Visit note: cold-drink distributor, new four-way pallet shuttle

The customer runs its own rail-fed pallet store, keeps two fitters on site and pays for every repair. It wants four-way pallet shuttles: low rail vehicles that drive under a pallet, lift it, and carry it along the storage lane or, at right angles, along the main aisle. With the other sites we expect 300 a year.

**Load and pace.** Payload is 1,500 kg. Travel at least 1.1 m/s empty and 0.7 m/s loaded. Lifting a pallet, or changing from lane to aisle, may take 4 s. It must work 6 hours on a charge from their 48 V chargers.

**The rack is built.**
- Lane rails have running flats 60 mm wide, with upright webs 25 mm high outside them, 997 mm apart; the webs stop at the crossings.
- Aisle rails have heads 50 mm wide, 1,036 mm apart between inner faces, with 15 mm free depth beside them. Their tops are level with the lane rails.
- Stored pallets, 1,100 to 1,250 mm long, have their undersides 150 mm above the rail. Lifted, they must clear their supports by 10 mm.
- In the lane nothing may hang below the rail top.
- Rails have counting holes, and crossings have 13.56 MHz tags.

**Limits.** At most 1,250 mm long, so that it stays under the longest pallet, and 400 kg, for their maintenance hoist. Indoors, dusty, 0 to 45 °C.

**Safety and upkeep.** It runs unmanned by site radio. It must stop within 1 m from full speed, also if its supply fails, and be stoppable by hand by a person standing at either end of it. A dead shuttle must be towable out. Battery and wheels should be changeable on site with hand tools.

**Money.** Selling price about €24,000, so factory cost should stay near €14,000.

**Our side.** A usual handling-equipment works: welding, machining, sheet metal, paint and assembly, with outside suppliers for mouldings, castings, forgings, extrusions, gears, heat treatment and electronics.

**Design reasoning**

**Two directions in less than 150 mm**

Height governs everything. The pallet's underside is at 150 mm, so I aim for about 130 mm with the lift down. Allowing 350 kg for the shuttle, the rails carry 1,850 kg. On four wheels that is 4.5 kN each. On eight it is 1,850 × 9.81 / 8 = 2.27 kN, which a polyurethane tread 40 mm wide on a 94 mm wheel can take more easily. I use eight wheels for each direction.

One set must move up and down. Pallets are picked up in the lane, so the lane wheels stay fixed to the frame and lifting puts no load on the moving set. The aisle wheels sit on two carriers, four wheels each, which go down 32 mm: 16 to reach the rail and 16 to raise the shuttle off the lane.

For the lane, a flat roller at each corner runs against the rail web. The rollers span 992 mm between webs 997 apart. In the aisle, the wheels have flanges that reach 8 mm below the rail top. Their tread edges are 1,032 apart between rails at 1,036. Those cores are C45, because the flanges rub; the plain lane cores are aluminium.

**One travel motor**

A second travel gearmotor would add about 11 kg, another servo drive and its cables. The mass limit would allow that; the cost aim argues against it. So one 1.2 kW servo with a 12:1 three-output gearbox turns both sets, and the raised set spins idle. The price is some extra drag.

At 3% rolling resistance the loaded shuttle needs 1,850 × 9.81 × 0.03 = 544 N, or 26 N m at a 47 mm wheel radius. The motor gives 3.8 × 12 × 0.9 × 28/29 × 0.98 = 39 N m, and three times that at peak. Its 3,000 rpm makes 259 rpm at the lane wheels, or 1.27 m/s; the aisle wheels, driven without the spur gears, turn at 250 and give 1.23. Loaded, I limit it to 0.8 m/s.

Spur gears bring the drive down to a cross shaft at wheel height, and 06B chains go on to the wheels. A 12.7 mm chain on 16 teeth would reach down to about 9 mm above the rail, through the floor at 12 to 16. The 06B chain stays at 18.5. At peak, with an even share, each of the four lane chains pulls 116 / 4 / 0.0244 = 1.2 kN, against a breaking load of 8.9.

The carriers move relative to the gearbox, so a fixed-centre chain cannot reach them. Two telescopic cardan shafts do, rated 150 N m against 62 each at peak.

The wheels overhang their bearings. That puts 4.9 kN on a lane axle's double-row 3205, which holds 14.3 static, and 3.7 kN on an aisle axle's 6205, which holds 7.8.

**Lifting, and resting without torque**

Four hydraulic cylinders of about 22 mm bore at 100 bar would lift the pallet. They would also need a power pack, a way to keep them level, and seals that the customer pays to replace. I choose cranks: each stroke is half a turn between dead centres, so the load rests without torque and no end stop is needed.

Two wear-steel strips, 634 mm apart, carry the pallet. Under each lies a crankshaft with a 20 mm throw at both ends, whose followers run in slotted yokes. Mid-stroke torque is 14,715 N × 0.02 m = 294 N m, about 300 with the strips and 330 with friction. A 750 W gearmotor of 200:1, through duplex 10B chain from 11 to 15 teeth, gives 330 × 15/11 × 0.97 = 436, and 790 at peak. If a pallet bears on its outer runners alone I estimate 410. That is only 6% inside the rating, too little for an estimate, so this torque has to be measured before release. The crank bearing sees about 4.1 kN; a 6812 holds about 11 static.

The track change uses the same gearmotor, hubs and sprockets with a 16 mm throw: 1,850 × 9.81 × 0.016 = 290 N m, and about 390 with friction. Sharing these parts serves the cost aim. The crank turns at 66° a second, so either stroke takes 2.7 s plus ramps.

The four aisle wheels of a carrier stand 85 mm outside its followers. That makes 385 N m at each of its two bronze ways, taken by two dowels.

**A frame of plates**

A welded frame would have to be bored as a whole after welding, on a machine that takes more than a metre. I use S355 plates instead, laser-cut, machined singly and screwed together: side plates and partitions of 12 mm, end plates of 15, and bulkheads of 19 round the lift bearings. End plates, partitions and bulkheads are faced to thickness, because their joints are housed in grooves with only 0.3 mm of play. At 300 a year this needs drilling jigs but no dies.

Each pair of lane wheels has a block that must hold two bearings per axle in line. At 1,200 a year a pattern pays and a die does not, so the blocks are sand-cast ductile iron, with both seats of an axle in one bore. A block hands about 4.4 kN to the frame at a lever of 75 mm, or 330 N m. Ears on the end plate and bulkhead take it above the chains, and a screwed tie takes it below.

Shafts are 42CrMo4, and most sprockets C45. The skirts are folded 2 mm sheet. The display panel is folded stainless.

**Supply, stopping and cables**

I assume it moves 60% of the time, half of that loaded, at 600 W loaded, of which 544 × 0.8 = 435 W reach the rail. Empty, the rail takes 350 × 9.81 × 0.03 × 1.27 = 131 W, or about 180 W with losses in the same proportion. With 50 W for the rest, the mean is 0.3 × 780 + 50 = 284 W. A 48 V, 40 Ah battery used to 85% gives 1,632 Wh, or 5.7 h. Before release it must become one of 45 Ah, which gives 1,836 Wh, or 6.5 h; that adds about a kilogram and some cost, and its fit in the bay has to be worked out.

The travel motor's spring-applied brake of 6 N m gives about 1.48 kN at the rail. The loaded shuttle at 0.8 m/s holds 592 J and stops in 0.4 m on the brake alone, or about 0.3 with the rolling resistance. A recessed stop button in each end face makes the drives brake first and removes their torque after 1.2 s.

All electric parts sit on the frame, so no cable crosses a moving joint. Ducts take the leads past the cranks, and sheet guards cover them under the crank chains. Sensors count the rail holes, a reader in the floor takes the tags, and distance sensors at both ends look for the next pallet.

**Building and mending it**

The partitions, crank sets and cross members go together first, then end plates, carriers and the side plates with their wheel blocks. Lane chains, floor, wheels, strips, electrics and covers follow.

For the battery, ten screws free the deck and four free the pack, which unplugs as it lifts. A lane wheel comes off through its arch after one screw. An aisle wheel's flange is wider than its arch, so the end skirt comes off first. The ways are greased through holes in that skirt.

**Against the hand-over note**

- Payload 1,500 kg: met by the drive and bearing figures above for a centred load on even rails. If uneven rails left four aisle wheels to carry everything, a 6205 would see 7.4 of its 7.8 kN, so off-centre pallets and uneven rails must be calculated first and then tested.
- Speed: met by calculation, with 1.27 m/s in the lane and 1.23 in the aisle empty (1.1 asked), and 0.8 loaded (0.7 asked).
- Lift and track change in 4 s: 2.7 s before ramps; to be tested.
- 6 h: missed, with 5.7 h on assumed duty. The larger battery brings 6.5 h by calculation. That is thin, and to be tested.
- 48 V charging: open. The socket takes up to 20 A; the plug has to be matched to their chargers, and the customer must tell us their current and charging voltage, which have to suit a lithium-ion pack.
- Rails: the sizes fit, with 2.5 mm play a side in the lane and 2 in the aisle. At a crossing the shuttle must also stop within that play, which the sensors and drive have yet to prove on the rack.
- Pallet height: met, 131 mm lowered. Raised, the strips stand at 171. Less an estimated sag of up to 4.5, the pallet clears its supports by about 16, against 10 asked; the sag is to be tested.
- Nothing below the rail in the lane: met, lowest point apart from the wheels 5 mm above it.
- Length: met, 1,134 mm over the buffers, of 1,250 allowed.
- Mass: met, about 350 kg of the hoist's 400.
- 0 to 45 °C and dust: to be tested.
- Unmanned running by radio, rail holes and tags: the radio, sensors and reader are aboard; to be tested on the customer's rack.
- Stop within 1 m: 0.4 m calculated loaded; empty, wheel grip decides. To be tested.
- Stop by hand from either end: met, by the button in each end face, 84 mm above the rail.
- Towing: threads at each end, and a socket that releases the brake from a hand battery; to be tested.
- Battery and wheels changed on site: met, with the skirt removal noted.
- Factory cost: not costed; the parts list must be priced against the €14,000 before release. The single travel motor, shared crank drives and laser-cut plates serve it.

Low height leaves two weak spots. A lowered strip stands 1.5 mm above the crank chains, so two steadies, 0.3 mm under it, must catch it if a pallet is set down on it. How far it then bends between them, with 1.2 mm left over the chains, still needs a calculation. The short crank chains have room for only about 1% wear, so their tensioners belong on the inspection list.

design.py (build123d, millimetres) builds the pieces and their assembly, and ends with product, the parts list, where each made piece names the folder of its shop programs. Its other words: bodies: what moves as one, the first standing still; joins: how the copies of a body hold; joints: a tree, each at 0 in the pose drawn; loops: pins that close a linkage; couples: gears, screws, belts and cables; rolls: how it runs on the floor; cables: drawn only; order: each copy with the way it comes from, and how far; show: about six seconds of the product at work; along: threaded on before the wire is fixed; carries: the load of its use; yearly: how many are made in a year; spec: the ratings, loads, sizes and flows of such a product; drives: what moves each axis; tools: tool points with their payload; tolerances: datums, sizes and fits that matter, by piece. Part 1 of 5:

FILE: design.py
"""Four-way pallet shuttle, 1,500 kg. X runs along the storage lane, Y along the aisle; Z = 0 is the top of the lane rail."""

from collections import namedtuple
from functools import partial
from itertools import groupby
from math import acos, atan2, cos, degrees, dist, pi, radians, sin, sqrt, tan

from build123d import *


SIDES = (-1, 1)
CORNERS = [(sx, sy) for sy in SIDES for sx in SIDES]
UP, DOWN = (0, 0, 1), (0, 0, -1)
LEAD_IN = 0.5

# Threads to ISO 261, clearance holes to ISO 273, countersinks for ISO 10642, keys to DIN 6885, splines to ISO 14
PITCH = {3: 0.5, 4: 0.7, 5: 0.8, 6: 1, 8: 1.25, 10: 1.5, 12: 1.75, 16: 2}
CLEARANCE = {3: 3.4, 4: 4.5, 5: 5.5, 6: 6.6, 8: 9, 10: 11, 16: 17.5}
COUNTERSINK = {4: 8.96, 6: 13.44, 8: 17.92, 10: 22.4, 16: 33.6}
DRILL_POINT = 0.3
Key = namedtuple("Key", "width height shaft_depth hub_depth length")
LARGE_KEY, SMALL_KEY = Key(8, 7, 4, 3.3, 25), Key(6, 6, 3.5, 2.8, 25)
CRANK_KEY, GEAR_KEY = LARGE_KEY._replace(length=63), SMALL_KEY._replace(length=32)
Splines = namedtuple("Splines", "root outside width")
SPLINE_COUNT, GEAR_SPLINES, REDUCER_SPLINES = 6, Splines(21, 25, 5), Splines(26, 30, 6)

# Ball bearings to ISO 15; the 3205 has two rows
Bearing = namedtuple("Bearing", "bore outside width inner_ring")
B6003, B6005, B6205, B3205 = Bearing(17, 35, 10, 22.8), Bearing(25, 47, 12, 32), Bearing(25, 52, 15, 33.6), Bearing(25, 52, 20.6, 34.4)
B6812, B6907 = Bearing(60, 78, 10, 66), Bearing(35, 55, 10, 41)
GRIP = 0.02  # interference of an N7 seat
JOURNAL_GRIP = 0.01  # interference of a k6 journal

# Roller chains to ISO 606, with their width over the pins, and the width and height of the side relief of their sprockets' teeth.
# Shafts stand 0.1 to 0.4 closer than a whole, even number of links asks.
Chain = namedtuple("Chain", "pitch roller tooth inside outside plate strands relief")
C06B, C10B = Chain(9.525, 6.35, 5.3, 5.7, 13.5, 8.2, (0,), (1.2, 4.5)), Chain(15.875, 10.16, 9, 9.7, 36.2, 14.7, (-8.3, 8.3), (2.1, 7.5))

# Body
LENGTH, WIDTH = 1100, 980
SKIN, SKIN_BEND = 2, 2
SKIRT_BOTTOM, SKIRT_TOP = 14, 122
FLOOR_THICK = 4
FRAME_BOTTOM, FRAME_TOP, DECK_Z = 16, 120, 124
DECK_THICK, DECK_X, DECK_Y = 3, 533, 252
EDGE_COVER_Y = (388, 449)

# Wheels
WHEEL_D, WHEEL_WIDTH = 94, 40
WHEEL_Z = WHEEL_D / 2
CORE_D, CORE_FACE_D, CORE_LIP = 80, 85, 3
CORE_GROOVES, CORE_GROOVE = (11, 26), (6, 1.5)
TREAD_CROWN, TREAD_EDGE = 0.3, 1.5
STAR_TIP, STAR_HOLLOW, STAR_TIP_RADIUS, STAR_THICK, STAR_RECESS_D = 38, 21, 7.5, 5, 77
STAR_TURNS = (60, 22, 85, 24, 15, 50, 80, 35, 10, 55, 25, 70, 40, 5, 65, 30)
PAIR, INNER_WHEEL_X = 95, 318.7
PAIR_X = INNER_WHEEL_X + PAIR / 2
ARCH_RADIUS, AISLE_ARCH_RADIUS = 54, 50
LANE_WHEEL_Y = WIDTH / 2 - WHEEL_WIDTH

# Guidance in the aisle: eight flanged wheels, whose flanges reach 8 under the top of rails that stand 1,036 apart
AISLE_WHEEL_X, AISLE_WHEEL_Z, CARDAN_Y, AISLE_WHEEL_Y = 516, 63, 157.1, 328.4
AISLE_AXLES_Y = (-AISLE_WHEEL_Y, -CARDAN_Y, CARDAN_Y, AISLE_WHEEL_Y)
FLANGE_D, FLANGE_THICK, FLANGE_TAPER, FLANGE_RECESS, AISLE_TREAD_TAPER = 110, 5, 1.4, (56, 2), 0.5

# Guidance in the lane: its rails are folded sections, whose upright webs stand outside the wheels, 997 apart.
# A roller at each corner leads the body by 6, and spans 992 with its mate
ROLLER_AT, ROLLER_D, ROLLER_WIDTH, ROLLER_NECK, ROLLER_STUD = (486, 472.5), 47, 8, (16, 4), 20
BRACKET_Z, BRACKET_LEGS, BRACKET_THICK, BRACKET_WIDTH, BRACKET_BOLTS = 17, (40, 60), 6, 24, (40, 64)

# Frame: where the inner face of each plate lies, and its thickness. End plates, partitions, bulkheads and the carriers' plates
# are faced to it within 0.05 from plate 1 thicker, and their housed ends and grooves are masked for coating
SIDE_Y, SIDE_THICK = 435, 12
END_X, END_THICK = 425, 15
PARTITION_Y, PARTITION_THICK = 199, 12
CROSS_X, CROSS_THICK = 144, 12
BULKHEAD_X, BULKHEAD_THICK, BULKHEAD_TOP, BULKHEAD_SEAT, BULKHEAD_RING = 336.5, 19, 107, 11, 45
CROWN_HALF, CROWN_TOP, CROWN_RADIUS = 32, 120, 4
GROOVE, GROOVE_PLAY, CORNER, EAR_CORNER = 2, 0.15, 9, 4
BLOCK_LENGTH, BLOCK_THICK, BLOCK_Z, BLOCK_LIP, SPIGOT_D, SPIGOT_LENGTH, APRON_BOTTOM = 192, 40, (6, 122), 2, 60, 10, 12
BLOCK_Y, BLOCK_DRAFT, BLOCK_CORNER = SIDE_Y - BLOCK_THICK, 1.5, 6
BLOCK_BOLTS = [(-84, 85), (0, 85), (84, 85), (-88, 27), (0, 27), (88, 27)]
FORK_Y, FORK_Z, FORK_RADIUS = 351, (WHEEL_Z - 28, WHEEL_Z + 28), 12
TIE_BOTTOM, TIE_RAMP, TIE_BLEND, TIE_BOLT, TIE_ACCESS = 8, (310, 340), 30, 13.5, 11.5
EAR_BOTTOM, EAR_RADIUS, EAR_ACCESS, EAR_DOWEL_D, EAR_DOWEL_LENGTH = 80, 6, 14, 8, 60
PARTITION_BOLTS, BULKHEAD_BOLTS, CROSS_BOLTS = (40, 70, 100), (40, 94), (42, 108)
SIDE_OUT, END_OUT, PARTITION_OUT, CROSS_OUT = SIDE_Y + SIDE_THICK, END_X + END_THICK, PARTITION_Y + PARTITION_THICK, CROSS_X + CROSS_THICK
SIDE_MID, END_MID, PARTITION_MID = SIDE_Y + SIDE_THICK / 2, END_X + END_THICK / 2, PARTITION_Y + PARTITION_THICK / 2
CROSS_MID, BULKHEAD_MID = CROSS_X + CROSS_THICK / 2, BULKHEAD_X + BULKHEAD_THICK / 2
EAR_BOLTS = {END_MID: (84, 108), BULKHEAD_MID: (86.5, 100.5)}
EAR_DOWEL = sum(EAR_BOLTS[END_MID]) / 2
SIDE_END = LENGTH / 2 - SKIN
LIFTING_THREAD, TOWING_THREAD, TOWING_Z = 12, 8, 66

# Cable ways: ducts over the crank bays, guards under the crank chains, trunking over the wheels, and grommets
DUCT_AT, DUCT_SIZE, DUCT_RADIUS, DUCT_WALL, DUCT_OVERHANG = (207, 103), (50, 20), 3, 1.5, 3
GROMMET_WALL, GROMMET_LIP, GROMMET_RIM = 2, 1, 1.5
WINDOW, WINDOW_RADIUS = [side + 2 * GROMMET_WALL for side in DUCT_SIZE], DUCT_RADIUS + GROMMET_WALL
CABLE_HOLE, END_CABLE_HOLE, LOW_CABLE_HOLE = 20, (30, 107), (305, 32)
GUARD_X, GUARD_Y, GUARD_THICK, GUARD_SPACER, GUARD_NOTCH = (92, CROSS_OUT), (-180, 36), 1.5, 10, 32
GUARD_POSTS = [(x, y) for x in (97, 151) for y in (-175, -10)]
TRUNKING_AT, TRUNKING_SIZE, TRUNKING_LENGTH = (355, 110), (16, 10), 200
CLIPS = [(s * LOW_CABLE_HOLE[0], y) for s in SIDES for y in (70, 138, 176)]

# Travel drive
MOTOR_Z = 70
LANE_SHAFT_X, LANE_SHAFT_D = 33.3, 20
GEAR_MODULE, LANE_TEETH, GEARBOX_TEETH, PRESSURE_ANGLE, BACKLASH = 2, 28, 29, 20, 0.1
GEAR_Y, GEAR_WIDTH, GEAR_SHOULDER_D, GEAR_RECESS = 215, 22, 40, (38, 3)
GEARBOX_X = LANE_SHAFT_X - sqrt((GEAR_MODULE * (LANE_TEETH + GEARBOX_TEETH) / 2) ** 2 - (MOTOR_Z - WHEEL_Z) ** 2)
GEARBOX_WIDTH, GEARBOX_PILOT, GEARBOX_BOLTS = 80, 40, [(a * 15, b * 33) for a, b in CORNERS]
CARDAN_X, CARDAN_D, CARDAN_BORE, CARDAN_SLOT = (110, 378), 40, 20, 24
CARDAN_TIE, CARDAN_WINDOW = 56, (335, 34)
AXLE_D, COLLAR_D = 25, 31

# Lift and track change
# Each crankshaft lies a whole number of pitches and a half from its reducer. So with a gap of the reducer's sprocket
# and a tooth of each crank's straight down, both runs of all four chains hold whole links, and front and rear are in step.
CRANK_Z, CRANK_SHAFT_D = 74, 30
LIFT_Y, TRACK_Y, CRANK_MOTOR_Y = 317, 253.4, 87.4
LIFT_THROW, TRACK_THROW = 20, 16
HUB_D, HUB_BODY, HUB_JOURNAL, HUB_BORE, HUB_PIN, HUB_PLAY, PIN_D = 66, 47, 19, 30, 15, 0.3, 10
FOLLOWER_D, FOLLOWER_WIDTH, FOLLOWER_STUD, FOLLOWER_SHANK, FOLLOWER_PLAY = 32, 14, 25, 12, 0.1  # KR32
CRANK_SPROCKET_X = 104
STEADY_X, STEADY_THICK, STEADY_HEIGHT, STEADY_BOLTS, STEADY_BORE = CROSS_OUT + 1, 20, 80, (58, 90), 34
STEADY_MID = STEADY_X + STEADY_THICK / 2
REDUCER_D, REDUCER_PILOT, REDUCER_BOLT_CIRCLE = 104, 70, 100
REDUCER_BOLTS = [(a * REDUCER_BOLT_CIRCLE / sqrt(8), b * REDUCER_BOLT_CIRCLE / sqrt(8)) for a, b in CORNERS]

# Lift strips and what carries them. The yokes stand between a pallet's middle and outer runners, whose moments balance there.
STRIP_WIDTH, STRIP_THICK, STRIP_Z, STRIP_SCREW_Y, STRIP_COUNTERBORE = 126, 10, 121, 50, (15, 5)
STRIP_SCREW_X = (281.5, 365, 414)
STRIP_SCREWS = [(STRIP_SCREW_X[1], 0)] + [(x, s * STRIP_SCREW_Y) for x in STRIP_SCREW_X[::2] for s in SIDES]
YOKE_X, YOKE_THICK, YOKE_HALF, YOKE_BOTTOM, YOKE_SCREW_Y = BULKHEAD_X + BULKHEAD_THICK + 2, 15, 40.5, 20, 31
YOKE_MID = YOKE_X + YOKE_THICK / 2
SADDLE_X, SADDLE_HALF, SADDLE_THICK, SADDLE_WINDOW = (271, 423), 62, 12, (BULKHEAD_THICK + 3, 2 * CROWN_HALF + 4)
SADDLE_Z = STRIP_Z - SADDLE_THICK
POST_X, POST_D, POST_LENGTH, POST_SCREW = 395, 30, 92, 16
GUIDE_WIDTH, GUIDE_LENGTH, GUIDE_Z, BUSH_D, BUSH_LENGTH = 45, 53, 27, 34, 40
GUIDE_HEIGHT, GUIDE_BOLTS = 2 * BUSH_LENGTH, [(s * 16, z) for s in SIDES for z in (10, 72)]

# Wheel carriers
CARRIER_X, CARRIER_THICK, CARRIER_GAP = 445, 15, 34
CARRIER_OUTER_X = CARRIER_X + CARRIER_THICK + CARRIER_GAP
CARRIER_BOTTOM, CARRIER_WAIST, CARRIER_TOP, CARRIER_SEAT = 28, (62, 98), 118, 13
CARRIER_INNER_END, CARRIER_OUTER_END, TONGUE_LENGTH, TONGUE_THICK = 386, 420.5, 28, 14
SPACER_Y, SPACER_WIDTH, SPACER_BOLTS, SPACER_DOWEL = 373, 25, (56, 104), 80
SLEEVE_AT, SLEEVE_D = (125, 104), 18
WAY_X, WAY_WIDTH, WAY_DEPTH, WAY_GROOVE = CARRIER_OUTER_X + CARRIER_THICK / 2, 45, 40, 26
WAY_BOLTS, WAY_DOWELS, WAY_DOWEL_LENGTH, NIPPLE_AT, NIPPLE_ACCESS = (54, 82), (26, 110), 24, (408, 56), 18

# Sprockets: rows are measured along the hub
Sprocket = namedtuple("Sprocket", "chain teeth bore hub length rows boss screw splines", defaults=(None,))
WHEEL_SPROCKET = Sprocket(C06B, 16, 25, 38, 38, (11,), 31, None)
TWIN_WHEEL_SPROCKET = WHEEL_SPROCKET._replace(rows=(11, 27))
TWIN_DRIVE_SPROCKET = TWIN_WHEEL_SPROCKET._replace(bore=20, hub=34, boss=25, screw=19)
CRANK_SPROCKET = Sprocket(C10B, 15, 30, 54, 66, (14,), None, 46)
REDUCER_SPROCKET = Sprocket(C10B, 11, REDUCER_SPLINES.root, 39, 66, (14, 52), None, 33, REDUCER_SPLINES)
BOSS_HEIGHT, SEATING_ANGLE = 1.5, 62
LANE_SPROCKET_Y = BLOCK_Y + BLOCK_LIP - WHEEL_SPROCKET.length
AISLE_SPROCKET_X = CARRIER_X + CARRIER_SEAT

# Chains are taken up by idler rollers in upright slots, each drawn at the start of its stroke
IDLER_D, IDLER_WIDTH, CRANK_IDLER_WIDTH, IDLER_SHOULDER, IDLER_STUD, IDLER_SLOT, IDLER_SPACER = 26, 30, 38, 2, 24, 11.5, 40
LANE_IDLER_X, AISLE_IDLERS_Y, CRANK_IDLER_Y = 254, (-240, -85, 85, 240), 22
LANE_IDLER_STROKE, AISLE_IDLER_STROKE, CRANK_IDLER_STROKE = 30, 33, 15
SLIDE_HALF, SLIDE_Y, SLIDE_THICK, SLIDE_SCREWS = 420, (357, 393), 2, [(x, 358) for x in (-300, -100, 100, 300)]

# The short chains have spring tensioners, each drawn at the start of its stroke. On a short crank chain the shoe presses the lower,
# slack run down between a rest and the crank, so that the timing stays; on a pair chain it presses the upper run
Tensioner = namedtuple("Tensioner", "case shoe_width shoe_middle shoe_turn stroke holes")
CRANK_TENSIONER = Tensioner((38, 36, 18), 37, 9, 90, 20, [(s * 12, 36) for s in SIDES])
PAIR_TENSIONER_X = 8
PAIR_TENSIONER = Tensioner((28, 20, 28), 31, 17, 0, 12, [(s * PAIR_TENSIONER_X, z) for s in SIDES for z in (16, 26)])
SHOE_LENGTH, SHOE_THICK, SHOE_RADIUS, SHOE_GAP, PLUNGER_D = 32, 9, 30, 2, 9
REST_Y, REST_SIZE, REST_BEVEL, REST_SCREW_X, SAG_WINDOW = {-1: 130, 1: 148}, (40, 30, 16.5), (9, 3), 12, (163, 245)

# Face
PANEL_WINDOW = (-105, 73, 34, 111)
PANEL_X, PANEL_Z, PANEL_FOOT = (-112, 82), (24, 116), 18
PANEL_SCREWS = [(x, z) for x in (PANEL_X[0] - 10, PANEL_X[1] + 10) for z in (34, 106)]
DISPLAY_AT, DISPLAY_SIZE = (14, 73), (107, 66)
BUTTON_D, BUTTON_PITCH = 12, 19
BUTTONS = [(-95 + BUTTON_PITCH * column, 98 - BUTTON_PITCH * row) for row in range(2) for column in range(3)]
ROCKER_AT, ROCKER_HOLE = (-94, 52), (11, 27)
PORTS, PORT_HOLE = [(-66, 60), (-66, 47)], (13, 6)
EYE_AT, EYE_HOLE = (209, 81), (17, 32)
SOCKET_AT, SOCKET_HOLE = (157, 31), (44, 15)
SPOT_SENSORS, SPOT_D = [(-234, 41), (119, 26)], 8
LAMP_SIZE, LAMP_HEIGHT, LAMP_SCREW_X = 16, 30, 503
LAMP_Z = SKIRT_TOP - LAMP_HEIGHT / 2
ANTENNA_AT, ANTENNA_D = (-84, 98), 12  # one on each end face, which looks along the open lane
# Under each stop button two distance sensors look up and ahead, beneath the carried pallet, at the middle block of the next one (Z 151 to 300).
# The flat beam meets it from 1,500 to 650 ahead, the steep one from 300 to 125
RANGE_Z, RANGE_DEPTH, RANGE_TILTS, RANGE_SIZE, RANGE_BOLTS, RANGE_WINDOW = 33, 15, (10, 40), (12, 24, 18), [(s * 8, -5) for s in SIDES], (18, 54)
MOUNT_SIZE, MOUNT_SCREWS = (15, 30, 28), [(0, RANGE_Z), (0, RANGE_Z + 10)]
RANGE_X = (MOUNT_SIZE[0] + RANGE_SIZE[0]) / 2
STOP_Z, STOP_D, STOP_CUP, STOP_RECESS = 84, 16, (52, 52), 16
SIDE_EYE_AT, RESCUE_AT, RESCUE_D = (-66, 60), (66, 60), 12
BUFFER_Z, SKIRT_SCREW_Z, SIDE_FLANGE = 40, 90, 13
ROD_D, ROD_LENGTH, SKIRT_RODS = 12, DECK_Z - FRAME_BOTTOM, [(y, 108) for y in (-50, 50)]
SKIRT_SCREWS_X, EDGE_SCREWS_X = (-530, -200, 200, 530), (-490, -150, 150, 490)

# Deck
PALLET_SENSORS, DECK_POSTS, BARREL_D = [(-74, -20), (205, -20)], [(-163, -20), (290, -20)], 18
DECK_EYE_D = 22
# The pallet sensors stand on the cross members and look through the deck, which lifts off with no lead on it
SHELF_X, SHELF_Y, SHELF_Z, SHELF_WIDTH, SHELF_FLANGE, SHELF_SCREWS = (-CROSS_X, CROSS_OUT), PALLET_SENSORS[0][1], 84, 32, 24, [(s * 9, -16) for s in SIDES]
DECK_SCREWS_X, DECK_SCREWS_Y = (-330, 330), (-130, 130)
DECK_SCREWS = [(x, s * PARTITION_MID) for s in SIDES for x in DECK_SCREWS_X] + [(s * END_MID, y) for s in SIDES for y in DECK_SCREWS_Y]
FLOOR_SCREWS_X, FLOOR_SCREWS_Y = (-360, -180, 180, 360), (-290, 0, 290)
FLOOR_SCREWS = [(x, s * PARTITION_MID) for s in SIDES for x in FLOOR_SCREWS_X] + [(s * END_MID, y) for s in SIDES for y in FLOOR_SCREWS_Y]
RAIL_SENSOR_AT = (532, 468)  # at two opposite corners, over the lane's rail and over the aisle's
READER_AT, READER_D = (230, -285), 30
SWITCH_D, LIFT_SWITCH, TRACK_SWITCHES = 12, (296, 27), [(110, 111), (175, 93)]

# Electrics: a unit's size is that of its case, with a lug at each end along Y
Unit = namedtuple("Unit", "size places")
LUG, LUG_THICK = 10, 2
DRIVE = Unit((36, 112, 58), [(318, -46), (358, -46), (398, -46)])
FUSE = Unit((28, 56, 24), [(178, -158)])
CONTACTOR = Unit((40, 56, 40), [(215, -158)])
BUS_BLOCK = Unit((56, 56, 28), [(266, -158)])
CONVERTER = Unit((60, 56, 26), [(347, -158)])
SAFETY_RELAY = Unit((36, 56, 44), [(402, -158)])
RESISTOR = Unit((40, 100, 15), [(250, 285)])
DOCK = Unit((16, 66, 22), [(-165.5, -146)])
UNITS = (DRIVE, CONTACTOR, BUS_BLOCK, CONVERTER, FUSE, SAFETY_RELAY, RESISTOR, DOCK)
UNIT_SCREWS = [(x, y + s * (u.size[1] + LUG) / 2) for u in UNITS for x, y in u.places for s in SIDES]
BATTERY_AT, BATTERY_SIZE, BATTERY_LUGS = (-297, -88), (244, 216, 100), [(a * 90, b * 100) for a, b in CORNERS]
BATTERY_SCREWS = [(BATTERY_AT[0] + x, BATTERY_AT[1] + y) for x, y in BATTERY_LUGS]
BOARD_AT, BOARD_SIZE, BOARD_THICK, BOARD_SPACER = (223, -52), (116, 136), 1.6, 25
BOARD_HOLES = [(a * (BOARD_SIZE[0] / 2 - 5), b * (BOARD_SIZE[1] / 2 - 5)) for a, b in CORNERS]
BOARD_POSTS = [(BOARD_AT[0] + x, BOARD_AT[1] + y) for x, y in BOARD_HOLES]
BOARD_INSET, BOARD_PITCH = 10, 14
BOARD_ROWS = {
    (0, -1): ("lamp 1", "rail end 1", "display", "rail end 2", "obstacle 1", "switch 1", "switch 4"),
    (0, 1): ("switch 3", "position 2", "lamp 3", "radio", "obstacle 2", "lamp 4", "obstacle 4"),
    (-1, 0): ("position 1", "obstacle 3", "battery", "pallet 1", "pallet 2", "switch 2"),
    (1, 0): ("range 2", "supply", "lamp 2", "relay", "drives", "reader", "range 1"),
}
BOARD_PLUGS = {name: tuple(way * (size / 2 - BOARD_INSET) if way else (k - (len(row) - 1) / 2) * BOARD_PITCH for way, size in zip(edge, BOARD_SIZE)) for edge, row in BOARD_ROWS.items() for k, name in enumerate(row)}
RADIO, PRECHARGE = Unit((56, 62, 24), [(55, 92)]), Unit((28, 56, 18), [(280, 106)])  # on the front partition, at X and Z


# ---------------------------------------------------------------- features

# kind: "clear", "sunk" (countersunk), "tap" (blind), "tap through", "ream" or "dowel" (reamed, blind)
Drilling = namedtuple("Drilling", "kind size at way depth pitch", defaults=(None,))
# A bearing seat, bored from the top face, with a smaller hole right through
Seat = namedtuple("Seat", "at d depth through")
STANDING = (Align.CENTER, Align.CENTER, Align.MIN)
CUT = Mode.SUBTRACT


def tap_drill(hole):
    """Core diameter, and the depth to which it is drilled."""
    if hole.kind == "dowel":
        return hole.size - 0.3, hole.depth + 0.5
    pitch = hole.pitch or PITCH[hole.size]
    return round((hole.size - pitch) * 10 + 0.01) / 10, hole.depth + (3 * pitch if hole.kind == "tap" else 0)


def rod(d, z0, z1, places=((0, 0),), mode=Mode.ADD):
    with Locations(*[(x, y, z0) for x, y in places]):
        Cylinder(d / 2, z1 - z0, align=STANDING, mode=mode)


def slab(size, z0, z1, places=((0, 0),), radius=0, mode=Mode.ADD):
    with BuildSketch(Plane.XY.offset(z0), mode=Mode.PRIVATE) as section:
        with Locations(*places):
            RectangleRounded(*size, radius) if radius else Rectangle(*size)
    extrude(section.sketch, z1 - z0, dir=UP, mode=mode)


def hexagon(across, z0, z1, mode=Mode.ADD):
    with BuildSketch(Plane.XY.offset(z0), mode=Mode.PRIVATE) as section:
        RegularPolygon(across / 2, 6, major_radius=False)
    extrude(section.sketch, z1 - z0, dir=UP, mode=mode)


def turned(profile, mode=Mode.ADD):
    """Revolves the points (radius, z) about Z."""
    with BuildSketch(Plane.XZ, mode=Mode.PRIVATE) as section:
        Polygon(*profile, align=None)
    revolve(section.sketch, Axis.Z, mode=mode)


def window(x0, x1, y0, y1, radius=0, mode=CUT):
    with Locations(((x0 + x1) / 2, (y0 + y1) / 2)):
        size = abs(x1 - x0), abs(y1 - y0)
        RectangleRounded(*size, radius, mode=mode) if radius else Rectangle(*size, mode=mode)


def openings(places, d):
    with Locations(*places):
        Circle(d / 2, mode=CUT)


def cable_ways(places):
    with Locations(*places):
        RectangleRounded(*WINDOW, WINDOW_RADIUS, mode=CUT)


def upright_slots(tops, stroke, width):
    with Locations(*[(x, y - stroke / 2) for x, y in tops]):
        SlotCenterToCenter(stroke, width, rotation=90, mode=CUT)


def drill(holes):
    for _, same in groupby(holes, key=lambda h: (h.kind, h.size, h.depth)):
        same = list(same)
        kind, size, depth = same[0].kind, same[0].size, same[0].depth
        mouths = [Plane(h.at, z_dir=h.way) for h in same]
        d = CLEARANCE[size] if kind in ("clear", "sunk") else size
        with Locations(*mouths):
            Cylinder(d / 2, depth, align=STANDING, mode=CUT)
            if kind == "sunk":
                Cone(COUNTERSINK[size] / 2, d / 2, (COUNTERSINK[size] - d) / 2, align=STANDING, mode=CUT)
        if kind in ("tap", "dowel"):
            core, deep = tap_drill(same[0])
            with Locations(*mouths):
                Cylinder(core / 2, deep, align=STANDING, mode=CUT)
            with Locations(*[m.offset(deep) for m in mouths]):
                Cone(core / 2, 0, DRILL_POINT * core, align=STANDING, mode=CUT)


def bore(seats, top):
    for seat in seats:
        rod(seat.d, top - seat.depth, top, [seat.at], CUT)
        if seat.through:
            rod(seat.through, 0, top, [seat.at], CUT)
        with Locations((*seat.at, top - LEAD_IN)):
            Cone(seat.d / 2, seat.d / 2 + LEAD_IN, LEAD_IN, align=STANDING, mode=CUT)


def housings(grooves, top):
    """Grooves (middle, width) across the top face, in which other plates are housed."""
    for x, width in grooves:
        slab((width + 2 * GROOVE_PLAY, 2 * DECK_Z), top - GROOVE, top, [(x, DECK_Z / 2)], mode=CUT)


def key_for(d):
    return LARGE_KEY if d > 22 else SMALL_KEY


def keyseats(d, middles, key=None):
    key = key or key_for(d)
    with BuildSketch(Plane.YZ.offset(d / 2 - key.shaft_depth), mode=Mode.PRIVATE) as slots:
        with Locations(*[(0, z) for z in middles]):
            SlotOverall(key.length, key.width, rotation=90)
    extrude(slots.sketch, key.height, dir=(1, 0, 0), mode=CUT)


def keyway(d, z0, z1):
    key = key_for(d)
    slab((d / 2 + key.hub_depth, key.width), z0, z1, [((d / 2 + key.hub_depth) / 2, 0)], mode=CUT)


def fitted_key(d, middle):
    """The key that a gearbox's shaft comes with."""
    key = key_for(d)
    with BuildSketch(Plane.YZ.offset(d / 2 - key.shaft_depth), mode=Mode.PRIVATE) as slot:
        with Locations((0, middle)):
            SlotOverall(key.length, key.width, rotation=90)
    extrude(slot.sketch, key.height, dir=(1, 0, 0))


def spline_section(splines, play):
    """The splines, with a gap on +X. A hub has play at their flanks and tips; a shaft has none."""
    with BuildSketch() as section:
        with PolarLocations(0, SPLINE_COUNT // 2, 180 / SPLINE_COUNT, 180):
            Rectangle(splines.outside + 4 * play, splines.width + play)
        if not play:
            Circle(splines.outside / 2, mode=Mode.INTERSECT)
    return section.sketch


def splined_shaft(splines, z0, z1):
    rod(splines.root, z0, z1)
    extrude(spline_section(splines, 0).moved(Pos(Z=z0)), z1 - z0, dir=UP)


SPLINE_PLAY = 0.1  # ISO 14, sliding: H11 on d10


def splined_bore(splines, length):
    extrude(spline_section(splines, SPLINE_PLAY), length, dir=UP, mode=CUT)


def shaft_profile(steps):
    """Points (radius, z) of a shaft of steps (diameter, from, to), with a lead-in at both ends."""
    points = [p for d, z0, z1 in steps for p in ((d / 2, z0), (d / 2, z1))]
    (r0, z0), (r1, z1) = points[0], points[-1]
    return [(0, z0), (r0 - 1, z0), (r0, z0 + 1), *points[1:-1], (r1, z1 - 1), (r1 - 1, z1), (0, z1)]


# ---------------------------------------------------------------- chain geometry


def pitch_radius(sprocket):
    return sprocket.chain.pitch / 2 / sin(pi / sprocket.teeth)


def tip_radius(sprocket):
    return round(pitch_radius(sprocket) + 0.3 * sprocket.chain.roller, 1)


def first_gap(sprocket):
    """Degrees from +X: a keyed sprocket has a tooth on its keyway, a splined one a gap there."""
    return 0 if sprocket.splines else 180 / sprocket.teeth


def tooth_gap(sprocket):
    """A gap about +X: flank's end, start of the roller's seat, root, end of the seat, flank's end."""
    r, seat, a = pitch_radius(sprocket), sprocket.chain.roller / 2 + 0.1, radians(SEATING_ANGLE)
    x, y, flank = r - seat * cos(a), seat * sin(a), 0.7 * sprocket.chain.roller
    far = (x + flank * sin(a), y + flank * cos(a))
    return [(far[0], -far[1]), (x, -y), (r - seat, 0), (x, y), far]


def chain_runs(a, small, b, large):
    """For sprockets at a and b: the angles at which the two straight runs leave them."""
    heading, turn = atan2(b[1] - a[1], b[0] - a[0]), acos((pitch_radius(small) - pitch_radius(large)) / dist(a, b))
    return heading + turn, heading - turn


def on_circle(centre, radius, angle):
    return centre[0] + radius * cos(angle), centre[1] + radius * sin(angle)


def crank_idler_z(shaft_y):
    """The idler lies inside the long loop, under its upper run; the load pulls the lower one."""
    a = (CRANK_MOTOR_Y, MOTOR_Z)
    angle = chain_runs(a, REDUCER_SPROCKET, (-shaft_y, CRANK_Z), CRANK_SPROCKET)[1]
    y, z = on_circle(a, pitch_radius(REDUCER_SPROCKET) - (C10B.plate + IDLER_D) / 2 - 0.1, angle)
    return z - (CRANK_IDLER_Y - y) / tan(angle)


def crank_shoe_z(shaft_y):
    """The shoe lies inside the short loop, on its lower run; the load pulls the upper one."""
    a = (CRANK_MOTOR_Y, MOTOR_Z)
    angle = chain_runs(a, REDUCER_SPROCKET, (shaft_y, CRANK_Z), CRANK_SPROCKET)[1]
    y, z = on_circle(a, pitch_radius(REDUCER_SPROCKET) - C10B.plate / 2 - 0.1, angle)
    return z - (PARTITION_Y - CRANK_TENSIONER.shoe_middle - y) / tan(angle)


CRANK_SHOES_Z = {-1: crank_shoe_z(TRACK_Y), 1: crank_shoe_z(LIFT_Y)}
PAIR_SHOE_Z = WHEEL_Z + pitch_radius(WHEEL_SPROCKET) + C06B.plate / 2 + 0.1
IDLER_RISE = pitch_radius(WHEEL_SPROCKET) + (C06B.plate + IDLER_D) / 2 + 0.1
LANE_IDLERS = [(s * LANE_IDLER_X, WHEEL_Z + IDLER_RISE) for s in SIDES]
AISLE_IDLERS = [(y, AISLE_WHEEL_Z + IDLER_RISE) for y in AISLE_IDLERS_Y]


# ---------------------------------------------------------------- frame
# Upright plates are drawn with Y as the height over the rail, and their machined face on top.

LANE_AXLES_X = [s * PAIR_X + t * PAIR / 2 for s in SIDES for t in SIDES]
INNER_BEARING_Y, OUTER_BEARING_Y = BLOCK_Y + BLOCK_LIP, SIDE_Y + SPIGOT_LENGTH - B3205.width
# The wheel blocks' spigots stand clear in their pockets, whose lips only keep the bearings in.
SIDE_SEATS = [Seat((x, WHEEL_Z), SPIGOT_D + 1, SPIGOT_LENGTH + 0.2, 44) for x in LANE_AXLES_X] + [Seat((s * LANE_SHAFT_X, WHEEL_Z), B6003.outside - GRIP, B6003.width, 29) for s in SIDES]
SIDE_BOLTS = [(s * PAIR_X + x, z) for s in SIDES for x, z in BLOCK_BOLTS] + [(s * WAY_X, z) for s in SIDES for z in WAY_BOLTS]
SIDE_HOLES = [
    *[Drilling("sunk", 8, (x, z, 0), UP, SIDE_THICK) for x, z in SIDE_BOLTS],
    *[Drilling("ream", PIN_D, (s * WAY_X, z, SIDE_THICK), DOWN, SIDE_THICK) for s in SIDES for z in WAY_DOWELS],
    *[Drilling("tap through", 5, (-x, z, SIDE_THICK), DOWN, SIDE_THICK) for x, z in PANEL_SCREWS],
    *[Drilling("tap through", 8, (s * ROLLER_AT[0], z, SIDE_THICK), DOWN, SIDE_THICK) for s in SIDES for z in BRACKET_BOLTS],
    *[Drilling("tap", 6, (s * SIDE_END, z, SIDE_THICK / 2), (-s, 0, 0), 12) for s in SIDES for z in (BUFFER_Z, SKIRT_SCREW_Z)],
    *[Drilling("tap", TOWING_THREAD, (s * SIDE_END, TOWING_Z, SIDE_THICK / 2), (-s, 0, 0), 16) for s in SIDES],
    *[Drilling("tap", 5, (x, FRAME_BOTTOM, SIDE_THICK / 2), (0, 1, 0), 12) for x in SKIRT_SCREWS_X],
    *[Drilling("tap", 4, (x, FRAME_TOP, SIDE_THICK / 2), (0, -1, 0), 9) for x in EDGE_SCREWS_X],
]


def side_plate_outline():
    with BuildSketch() as outline:
        window(-SIDE_END, SIDE_END, FRAME_BOTTOM, FRAME_TOP, mode=Mode.ADD)
        cable_ways([(s * DUCT_AT[0], DUCT_AT[1]) for s in SIDES])
        upright_slots([(x, z + IDLER_SLOT / 2) for x, z in LANE_IDLERS], LANE_IDLER_STROKE + IDLER_SLOT, IDLER_SLOT)  # longer, for the bolts' square necks
        for s in SIDES:
            window(s * PAIR_X - BLOCK_LENGTH / 2, s * PAIR_X + BLOCK_LENGTH / 2, APRON_BOTTOM, FRAME_TOP, 3, Mode.ADD)
            for x, (low, high) in EAR_BOLTS.items():
                upright_slots([(s * x, high)], high - low, EAR_ACCESS)  # for the heads of the corner screws
            upright_slots([(s * END_MID, TIE_BOLT)], TIE_BOLT, TIE_ACCESS)
    return outline.sketch


def make_side_plate():
    with BuildPart() as plate:
        extrude(side_plate_outline(), SIDE_THICK)
        bore(SIDE_SEATS, SIDE_THICK)
        drill(SIDE_HOLES)
    return plate.part


END_SEATS = [Seat((s * TRACK_Y, CRANK_Z), B6812.outside - GRIP, B6812.width, 72) for s in SIDES]
END_GROOVES = [(s * y, width) for s in SIDES for y, width in ((PARTITION_MID, PARTITION_THICK), (LIFT_Y, GUIDE_WIDTH))]
GUIDE_SCREW_HOLES = [Drilling("sunk", 6, (s * LIFT_Y + y, GUIDE_Z + z, 0), UP, END_THICK) for s in SIDES for y, z in GUIDE_BOLTS]
ROD_SCREW_HOLES = [Drilling("sunk", 6, (y, z, END_THICK), DOWN, END_THICK) for y, z in SKIRT_RODS]
END_HOLES = [
    *[Drilling("sunk", 8, (s * PARTITION_MID, z, 0), UP, END_THICK) for s in SIDES for z in PARTITION_BOLTS],
    *GUIDE_SCREW_HOLES,
    *ROD_SCREW_HOLES,
    *[Drilling("tap through", SWITCH_D, (y, z, END_THICK), DOWN, END_THICK, 1) for y, z in TRACK_SWITCHES],
    *[Drilling("tap", 8, (s * BLOCK_Y, z, END_THICK / 2), (-s, 0, 0), 18) for s in SIDES for z in EAR_BOLTS[END_MID]],
    *[Drilling("tap", 6, (s * BLOCK_Y, TIE_BOLT, END_THICK / 2), (-s, 0, 0), 17) for s in SIDES],
    *[Drilling("dowel", EAR_DOWEL_D, (s * BLOCK_Y, EAR_DOWEL, END_THICK / 2), (-s, 0, 0), EAR_DOWEL_LENGTH - BLOCK_THICK + 1) for s in SIDES],
    *[Drilling("tap", 5, (y, FRAME_BOTTOM, END_THICK / 2), (0, 1, 0), 10) for y in FLOOR_SCREWS_Y],
    *[Drilling("tap", 4, (y, DECK_Z, END_THICK / 2), (0, -1, 0), 11) for y in DECK_SCREWS_Y],
]


def end_plate_outline():
    """Each end is a fork round the outer wheel's sprocket: its ear bears on the wheel block, and its tie holds the block's foot."""
    edge = [(TIE_RAMP[0], FRAME_BOTTOM), (TIE_RAMP[1], TIE_BOTTOM), (BLOCK_Y, TIE_BOTTOM), (BLOCK_Y, FRAME_TOP)]
    with BuildSketch() as outline:
        Polygon(*edge, *[(-y, z) for y, z in reversed(edge)], align=None)
        fillet([v for v in outline.vertices() if abs(v.X) < FORK_Y], TIE_BLEND)
        fillet(outline.vertices().group_by(Axis.Y)[-1], EAR_CORNER)
        window(-DECK_Y, DECK_Y, FRAME_TOP, DECK_Z, mode=Mode.ADD)
        openings([END_CABLE_HOLE], CABLE_HOLE)
        for s in SIDES:
            window(s * FORK_Y, s * SIDE_Y, *FORK_Z, FORK_RADIUS)
            window(s * CARDAN_Y - CARDAN_TIE / 2, s * CARDAN_Y + CARDAN_TIE / 2, TIE_BOTTOM, FRAME_TOP, 5, Mode.ADD)  # a tie under the slot
            upright_slots([(s * CARDAN_Y, AISLE_WHEEL_Z)], 2 * TRACK_THROW, CARDAN_SLOT)
    return outline.sketch


def make_end_plate():
    with BuildPart() as plate:
        extrude(end_plate_outline(), END_THICK)
        housings(END_GROOVES, END_THICK)
        bore(END_SEATS, END_THICK)
        drill(END_HOLES)
    return plate.part


# The rear partition is seen from behind, so that its X runs against the shuttle's.
PARTITION_END = END_X + GROOVE
PARTITION_GROOVES = [(s * BULKHEAD_MID, BULKHEAD_THICK) for s in SIDES]
REAR_PARTITION_SEATS = [Seat((-LANE_SHAFT_X, WHEEL_Z), B6907.outside - GRIP, B6907.width, 50), Seat((-GEARBOX_X, MOTOR_Z), GEARBOX_PILOT, PARTITION_THICK, None)]
CROSS_BOLT_HOLES = [Drilling("clear", 8, (s * CROSS_MID, z, PARTITION_THICK), DOWN, PARTITION_THICK) for s in SIDES for z in CROSS_BOLTS]
GEARBOX_HOLES = [Drilling("sunk", 8, (x - GEARBOX_X, MOTOR_Z + z, PARTITION_THICK), DOWN, PARTITION_THICK) for x, z in GEARBOX_BOLTS]
PARTITION_HOLES = [
    *[Drilling("sunk", 8, (s * BULKHEAD_MID, z, 0), UP, PARTITION_THICK) for s in SIDES for z in BULKHEAD_BOLTS],
    *CROSS_BOLT_HOLES,
    *[Drilling("clear", 8, (s * STEADY_MID, z, PARTITION_THICK), DOWN, PARTITION_THICK) for s in SIDES for z in STEADY_BOLTS],
    *[Drilling("tap", 8, (s * PARTITION_END, z, PARTITION_THICK / 2), (-s, 0, 0), 15) for s in SIDES for z in PARTITION_BOLTS],
    *[Drilling("tap", 5, (x, FRAME_BOTTOM, PARTITION_THICK / 2), (0, 1, 0), 10) for x in FLOOR_SCREWS_X],
    *[Drilling("tap", 4, (x, DECK_Z, PARTITION_THICK / 2), (0, -1, 0), 11) for x in DECK_SCREWS_X],
]
CRANK_HUB_START = CRANK_SPROCKET_X - CRANK_SPROCKET.length / 2
CRANK_ROWS = [CRANK_HUB_START + z for z in REDUCER_SPROCKET.rows]
FRONT_PARTITION_HOLES = PARTITION_HOLES + [
    Drilling("tap through", size, (x + s * (unit.size[1] + LUG) / 2, z, PARTITION_THICK), DOWN, PARTITION_THICK) for unit, size in ((RADIO, 5), (PRECHARGE, 4)) for x, z in unit.places for s in SIDES
]
REAR_PARTITION_HOLES = PARTITION_HOLES + GEARBOX_HOLES + [
    Drilling("tap through", 4, (x - s * CRANK_ROWS[0], CRANK_SHOES_Z[s] + z, PARTITION_THICK), DOWN, PARTITION_THICK) for s in SIDES for x, z in CRANK_TENSIONER.holes
]
# The short chains' lower windows are open below, for the stroke of their tensioners, and a chord closes the upper ones.
CHAIN_WINDOW, LONG_CHAIN_WINDOWS, SHORT_CHAIN_WINDOWS = (-22.5, 20.5), ((26, 50), (92, 140)), ((0, 57), (93, 118.5))
LOW_CABLE_HOLES = [[LOW_CABLE_HOLE], [(s * LOW_CABLE_HOLE[0], LOW_CABLE_HOLE[1]) for s in SIDES]]


def partition_outline(front):
    with BuildSketch() as outline:
        window(-PARTITION_END, PARTITION_END, FRAME_BOTTOM, DECK_Z, CORNER, Mode.ADD)
        for s in SIDES:
            for low, high in LONG_CHAIN_WINDOWS if front else SHORT_CHAIN_WINDOWS:
                window(*[s * (CRANK_ROWS[1] + x if front else CRANK_ROWS[0] - x) for x in CHAIN_WINDOW], low, high, 4)
        cable_ways([(DUCT_AT[0] if front else -DUCT_AT[0], DUCT_AT[1])])
        openings(LOW_CABLE_HOLES[not front], CABLE_HOLE)
        if front:
            openings([(LANE_SHAFT_X, WHEEL_Z)], 30)
    return outline.sketch


def make_front_partition():
    with BuildPart() as plate:
        extrude(partition_outline(True), PARTITION_THICK)
        housings(PARTITION_GROOVES, PARTITION_THICK)
        drill(FRONT_PARTITION_HOLES)
    return plate.part


def make_rear_partition():
    with BuildPart() as plate:
        extrude(partition_outline(False), PARTITION_THICK)
        housings(PARTITION_GROOVES, PARTITION_THICK)
        bore(REAR_PARTITION_SEATS, PARTITION_THICK)
        drill(REAR_PARTITION_HOLES)
    return plate.part


def cross_member_outline(hand, shaft_y):
    with BuildSketch() as outline:
        window(-PARTITION_Y, PARTITION_Y, FRAME_BOTTOM, DECK_Z, CORNER, Mode.ADD)
        upright_slots([(hand * CARDAN_Y, MOTOR_Z)], MOTOR_Z, 36)  # open below, so that the plate lifts off the cardan shaft with its gearmotor
        upright_slots([(hand * CRANK_IDLER_Y, crank_idler_z(shaft_y) + CRANK_IDLER_STROKE)], CRANK_IDLER_STROKE, IDLER_SLOT)
        window(hand * (GUARD_Y[0] - 2), hand * (GUARD_Y[1] + 2), 0, GUARD_NOTCH, 4)
    return outline.sketch


def cross_member_seats(hand):
    return [Seat((hand * CRANK_MOTOR_Y, MOTOR_Z), REDUCER_PILOT, CROSS_THICK, None)]


def cross_member_holes(hand):
    return [
        *[Drilling("sunk", 8, (hand * CRANK_MOTOR_Y + a, MOTOR_Z + b, 0), UP, CROSS_THICK) for a, b in REDUCER_BOLTS],
        *[Drilling("tap", 8, (s * PARTITION_Y, z, CROSS_THICK / 2), (-s, 0, 0), 16) for s in SIDES for z in CROSS_BOLTS],
        *[Drilling("tap through", 4, (hand * SHELF_Y + y, SHELF_Z + z, CROSS_THICK), DOWN, CROSS_THICK) for y, z in SHELF_SCREWS],
    ]


def cross_member(hand, shaft_y):
    with BuildPart() as plate:
        extrude(cross_member_outline(hand, shaft_y), CROSS_THICK)
        bore(cross_member_seats(hand), CROSS_THICK)
        drill(cross_member_holes(hand))
    return plate.part


def make_lift_cross_member():
    return cross_member(1, LIFT_Y)


def make_track_cross_member():
    return cross_member(-1, TRACK_Y)


BULKHEAD_FOOT, BULKHEAD_CHEEK = PARTITION_OUT - GROOVE, LANE_SPROCKET_Y - 3
LIFT_BEARING_X = BULKHEAD_X + BULKHEAD_SEAT - B6812.width


def bulkhead_outline(hand):
    """Its ear reaches over the pair chain to the wheel block."""
    with BuildSketch() as outline:
        window(hand * BULKHEAD_FOOT, hand * BLOCK_Y, FRAME_BOTTOM, BULKHEAD_TOP, mode=Mode.ADD)
        window(hand * BULKHEAD_CHEEK, hand * SIDE_Y, 0, EAR_BOTTOM)
        with Locations((hand * LIFT_Y, CRANK_Z)):
            Circle(BULKHEAD_RING)
        window(hand * LIFT_Y - CROWN_HALF, hand * LIFT_Y + CROWN_HALF, CRANK_Z, CROWN_TOP, CROWN_RADIUS, Mode.ADD)
        for z, radius in ((EAR_BOTTOM, EAR_RADIUS), (BULKHEAD_TOP, CROWN_RADIUS)):
            fillet([v for v in outline.vertices() if abs(v.Y - z) < 1e-6 and BULKHEAD_FOOT + 1 < abs(v.X) < BLOCK_Y - 1], radius)
        openings([(hand * TRACK_Y, CRANK_Z)], CRANK_SHAFT_D + 4)
    return outline.sketch


def bulkhead_seats(hand):
    return [Seat((hand * LIFT_Y, CRANK_Z), B6812.outside - GRIP, BULKHEAD_SEAT, 72)]


def bulkhead_holes(hand):
    ends = ((BULKHEAD_FOOT, hand, BULKHEAD_BOLTS), (BLOCK_Y, -hand, EAR_BOLTS[BULKHEAD_MID]))
    holes = [Drilling("tap", 8, (hand * y, z, BULKHEAD_THICK / 2), (way, 0, 0), 17) for y, way, bolts in ends for z in bolts]
    return holes + [Drilling("tap through", SWITCH_D, (*LIFT_SWITCH, BULKHEAD_THICK), DOWN, BULKHEAD_THICK, 1)] * (hand > 0)


def bulkhead(hand):
    with BuildPart() as plate:
        extrude(bulkhead_outline(hand), BULKHEAD_THICK)
        bore(bulkhead_seats(hand), BULKHEAD_THICK)
        drill(bulkhead_holes(hand))
    return plate.part


def make_switch_bulkhead():
    return bulkhead(1)


def make_plain_bulkhead():
    return bulkhead(-1)


BLOCK_OVERALL = BLOCK_THICK + SPIGOT_LENGTH
BLOCK_SEATS = [Seat((s * PAIR / 2, WHEEL_Z), B6205.outside, BLOCK_OVERALL - BLOCK_LIP, 46) for s in SIDES]
BLOCK_EARS = [(x - PAIR_X, z) for x, bolts in EAR_BOLTS.items() for z in bolts]
BLOCK_HOLES = [
    *[Drilling("tap", 8, (x, z, BLOCK_THICK), DOWN, 16) for x, z in BLOCK_BOLTS],
    *[Drilling("clear", 8, (s * x, z, BLOCK_THICK), DOWN, BLOCK_THICK) for s in SIDES for x, z in BLOCK_EARS],
    *[Drilling("clear", 6, (s * (END_MID - PAIR_X), TIE_BOLT, BLOCK_THICK), DOWN, BLOCK_THICK) for s in SIDES],
    *[Drilling("ream", EAR_DOWEL_D, (s * (END_MID - PAIR_X), EAR_DOWEL, BLOCK_THICK), DOWN, BLOCK_THICK) for s in SIDES],
    Drilling("tap", LIFTING_THREAD, (0, BLOCK_Z[1], BLOCK_THICK / 2), (0, -1, 0), 22),  # for an eye bolt, under the edge cover
]
BLOCK_INNER_HOLES = [Drilling("tap", 4, (0, PAIR_SHOE_Z + z, 0), UP, 8.5) for x, z in PAIR_TENSIONER.holes if x > 0]


def make_wheel_block():
    """A casting that parts at its outer face; its ends and underside stay as cast. Both bearings of each axle lie in one bore"""
    with BuildPart() as block:
        with BuildSketch(Plane.XY.offset(BLOCK_THICK)):
            window(-BLOCK_LENGTH / 2, BLOCK_LENGTH / 2, BLOCK_Z[0], BLOCK_Z[1] + 2 * BLOCK_CORNER, BLOCK_CORNER, Mode.ADD)
        extrude(amount=-BLOCK_THICK, taper=BLOCK_DRAFT)
        split(bisect_by=Plane.XZ.offset(-BLOCK_Z[1]))
        rod(SPIGOT_D, BLOCK_THICK, BLOCK_OVERALL, [seat.at for seat in BLOCK_SEATS])
        bore(BLOCK_SEATS, BLOCK_OVERALL)
        drill(BLOCK_HOLES + BLOCK_INNER_HOLES)
    return block.part

BRACKET_HOLES = [
    Drilling("clear", 8, (ROLLER_AT[1] - SIDE_OUT, 0, 0), (0, 1, 0), BRACKET_THICK),
    *[Drilling("clear", 8, (0, z - BRACKET_Z, 0), (1, 0, 0), BRACKET_THICK) for z in BRACKET_BOLTS],
]


def make_roller_bracket():
    with BuildPart() as bracket:
        with BuildSketch():
            window(0, BRACKET_LEGS[0], 0, BRACKET_THICK, mode=Mode.ADD)
            window(0, BRACKET_THICK, 0, BRACKET_LEGS[1], mode=Mode.ADD)
        extrude(amount=BRACKET_WIDTH / 2, both=True)
        drill(BRACKET_HOLES)
    return bracket.part


REST_SCREWS = [(s * CRANK_ROWS[0] + t * REST_SCREW_X, REST_Y[s]) for s in SIDES for t in SIDES]
GUARD_SCREWS = [(s * x, y) for s in SIDES for x, y in GUARD_POSTS]
FLOOR_THREADS = {3: BOARD_POSTS + GUARD_SCREWS, 4: UNIT_SCREWS + BATTERY_SCREWS + [(x, s * y) for s in SIDES for x, y in SLIDE_SCREWS]}
FLOOR_HOLES = [Drilling("tap through", size, (x, y, FLOOR_THICK), DOWN, FLOOR_THICK) for size, places in FLOOR_THREADS.items() for x, y in places]


def floor_outline():
    with BuildSketch() as outline:
        RectangleRounded(2 * END_OUT, 2 * (BLOCK_Y - 1), 4)
        RectangleRounded(2 * (PAIR_X - 1) - BLOCK_LENGTH, 2 * (SIDE_Y - 1), 4)
        openings(FLOOR_SCREWS, CLEARANCE[6])
        openings(DECK_POSTS, CLEARANCE[6])
        openings([READER_AT], READER_D + 0.4)
        openings(REST_SCREWS, CLEARANCE[4])
        for sx, sy in CORNERS:  # round the end plates' ties
            window(sx * (END_X - 1), sx * LENGTH, sy * CARDAN_Y - CARDAN_TIE / 2 - 1, sy * CARDAN_Y + CARDAN_TIE / 2 + 1, 2)
            window(sx * (END_X - 1), sx * LENGTH, sy * (TIE_RAMP[0] - 5), sy * WIDTH, 2)
        for s in SIDES:  # under the short crank chains' tensioners, and under the lowered cardan joints
            window(*[s * (CRANK_ROWS[0] - x) for x in CHAIN_WINDOW], *SAG_WINDOW, 4)
            window(s * CARDAN_WINDOW[0], s * END_OUT, CARDAN_Y - CARDAN_WINDOW[1] / 2, CARDAN_Y + CARDAN_WINDOW[1] / 2, 4)
    return outline.sketch


def make_floor():
    with BuildPart() as floor:
        extrude(floor_outline(), FLOOR_THICK)
        drill(FLOOR_HOLES)
    return floor.part


def guard_outline():
    with BuildSketch() as outline:
        window(*GUARD_X, *GUARD_Y, 3, Mode.ADD)
        openings(GUARD_POSTS, CLEARANCE[3])
    return outline.sketch


def make_cable_guard():
    with BuildPart() as guard:
        extrude(guard_outline(), GUARD_THICK)
    return guard.part


def slide_outline():
    with BuildSketch() as outline:
        window(-SLIDE_HALF, SLIDE_HALF, *SLIDE_Y, 4, Mode.ADD)
        with Locations(*SLIDE_SCREWS):
            RectangleRounded(24, 12, 4)
        with Locations(*SLIDE_SCREWS):
            SlotCenterToCenter(3, CLEARANCE[4], mode=CUT)
    return outline.sketch


def make_chain_slide():
    """The lower runs of the lane and pair chains lie on it"""
    with BuildPart() as wear_strip:
        extrude(slide_outline(), SLIDE_THICK)
    return wear_strip.part


REST_EDGE = [(REST_SIZE[1] / 2, 0), (REST_SIZE[1] / 2, REST_SIZE[2] - REST_BEVEL[1]), (REST_SIZE[1] / 2 - REST_BEVEL[0], REST_SIZE[2])]
REST_SECTION = REST_EDGE + [(-y, z) for y, z in reversed(REST_EDGE)]
REST_HOLES = [Drilling("tap", 4, (s * REST_SCREW_X, 0, 0), UP, 9.5) for s in SIDES]


def make_chain_rest():
    """A length of bevelled wear strip under the slack run of a short crank chain"""
    with BuildPart() as rest:
        with BuildSketch(Plane.YZ):
            Polygon(*REST_SECTION, align=None)
        extrude(amount=REST_SIZE[0] / 2, both=True)
        drill(REST_HOLES)
    return rest.part


ROD_STEPS = [(ROD_D, 0, ROD_LENGTH)]
ROD_HOLES = [Drilling("tap", 6, (0, 0, 0), UP, 13), Drilling("tap", 6, (0, 0, ROD_LENGTH), DOWN, 13)]


def make_spacer_rod():
    with BuildPart() as spacer:
        turned(shaft_profile(ROD_STEPS))
        drill(ROD_HOLES)
    return spacer.part


# ---------------------------------------------------------------- wheels and travel drive

STAR_Z = WHEEL_WIDTH - STAR_THICK
WHEEL_KEY_Z = 17
CORE_GROOVE_SPANS = [(z - CORE_GROOVE[0] / 2, z + CORE_GROOVE[0] / 2) for z in CORE_GROOVES]
CORE_ROOT_D = CORE_D - 2 * CORE_GROOVE[1]
CORE_LIP_RIM = [(CORE_D / 2, WHEEL_WIDTH - CORE_LIP), (CORE_FACE_D / 2, WHEEL_WIDTH - CORE_LIP), (CORE_FACE_D / 2, WHEEL_WIDTH)]
CORE_RIM = [(CORE_D / 2, 0), *[p for z0, z1 in CORE_GROOVE_SPANS for p in ((CORE_D / 2, z0), (CORE_ROOT_D / 2, z0), (CORE_ROOT_D / 2, z1), (CORE_D / 2, z1))], *CORE_LIP_RIM]
CORE_FACE = [(STAR_RECESS_D / 2, WHEEL_WIDTH), (STAR_RECESS_D / 2, STAR_Z), (AXLE_D / 2, STAR_Z)]
FLANGE_RIM = [(FLANGE_D / 2 - 1, -FLANGE_THICK), (FLANGE_D / 2, 1 - FLANGE_THICK), (FLANGE_D / 2, -FLANGE_TAPER), (WHEEL_D / 2, 0)]
AISLE_HUB_Z = FLANGE_RECESS[1] - FLANGE_THICK


def make_wheel_core():
    """Its rim is grooved and knurled, to key the tread."""
    r = AXLE_D / 2
    with BuildPart() as core:
        turned([(r + LEAD_IN, 0), *CORE_RIM, *CORE_FACE, (r, LEAD_IN)])
        keyway(AXLE_D, 0, STAR_Z)
    return core.part


def make_aisle_wheel_core():
    r, recess = AXLE_D / 2, FLANGE_RECESS[0] / 2
    with BuildPart() as core:
        turned([(r + LEAD_IN, AISLE_HUB_Z), (recess, AISLE_HUB_Z), (recess, -FLANGE_THICK), *FLANGE_RIM, *CORE_RIM, *CORE_FACE, (r, AISLE_HUB_Z + LEAD_IN)])
        keyway(AXLE_D, AISLE_HUB_Z, STAR_Z)
    return core.part




def make_tread():
    """It is crowned from its middle, where the mould parts."""
    r = WHEEL_D / 2 - TREAD_CROWN
    with BuildPart() as tread:
        turned([*CORE_RIM, (r - TREAD_EDGE, WHEEL_WIDTH), (r, WHEEL_WIDTH - TREAD_EDGE), (WHEEL_D / 2, WHEEL_WIDTH / 2), (r, TREAD_EDGE), (r - TREAD_EDGE, 0)])
    return tread.part


def make_aisle_tread():
    """It tapers from the flange, where the mould parts"""
    r = WHEEL_D / 2 - AISLE_TREAD_TAPER
    with BuildPart() as tread:
        turned([*CORE_RIM, (r - 1, WHEEL_WIDTH), (r, WHEEL_WIDTH - 1), (WHEEL_D / 2, 0)])
    return tread.part


STAR_HOLES = [Drilling("sunk", 6, (0, 0, STAR_THICK), DOWN, STAR_THICK)]


def star_outline():
    """Four round tips, joined by hollows that are tangent to them."""
    tip, gap = STAR_TIP - STAR_TIP_RADIUS, STAR_HOLLOW - STAR_TIP_RADIUS
    far = (tip**2 - gap**2) / (sqrt(2) * tip - 2 * gap)
    touch = Vector(tip, 0) + (Vector(far, far) / sqrt(2) - Vector(tip, 0)).normalized() * STAR_TIP_RADIUS
    arm = [(touch.X, -touch.Y), (STAR_TIP, 0), (touch.X, touch.Y)]
    hollow = [(touch.X, touch.Y), (STAR_HOLLOW / sqrt(2), STAR_HOLLOW / sqrt(2)), (touch.Y, touch.X)]
    with BuildSketch() as outline:
        with BuildLine():
            for quarter in range(4):
                for arc in (arm, hollow):
                    ThreePointArc(*[Vector(p).rotate(Axis.Z, 90 * quarter) for p in arc])
        make_face()
    return outline.sketch


def make_star_cap():
    with BuildPart() as cap:
        extrude(star_outline(), STAR_THICK, dir=UP)
        drill(STAR_HOLES)
    return cap.part


# Axles are drawn along Z from the inner face of their wheel. Circlip grooves to DIN 471.
# A wheel carries 2.3 kN. That puts 4.9 kN on a lane axle's 3205 (C0 14.3 kN), and 3.7 kN on an aisle axle's 6205 (C0 7.8 kN).
CLIP_GROOVE, CLIP_THICK, CLIP_ROOT, SHAFT_CLIP_ROOT = 1.3, 1.2, 23.9, 19
AXLE_END = STAR_Z - 0.5
AISLE_BEARING_X = (CARRIER_X + CARRIER_SEAT - B6005.width, AISLE_SPROCKET_X + WHEEL_SPROCKET.length)
AXLE_HOLES = [Drilling("tap", 6, (0, 0, AXLE_END), DOWN, 13)]


def clip_groove(root, z):
    turned([(root / 2, z), (root, z), (root, z + CLIP_GROOVE), (root / 2, z + CLIP_GROOVE)], CUT)


def axle_steps(clip, collar, hub):
    groove = clip - CLIP_GROOVE - 0.1
    return [(AXLE_D, groove - 2.6, groove), (CLIP_ROOT, groove, groove + CLIP_GROOVE), (AXLE_D, groove + CLIP_GROOVE, collar), (COLLAR_D, collar, hub), (AXLE_D, hub, AXLE_END)]
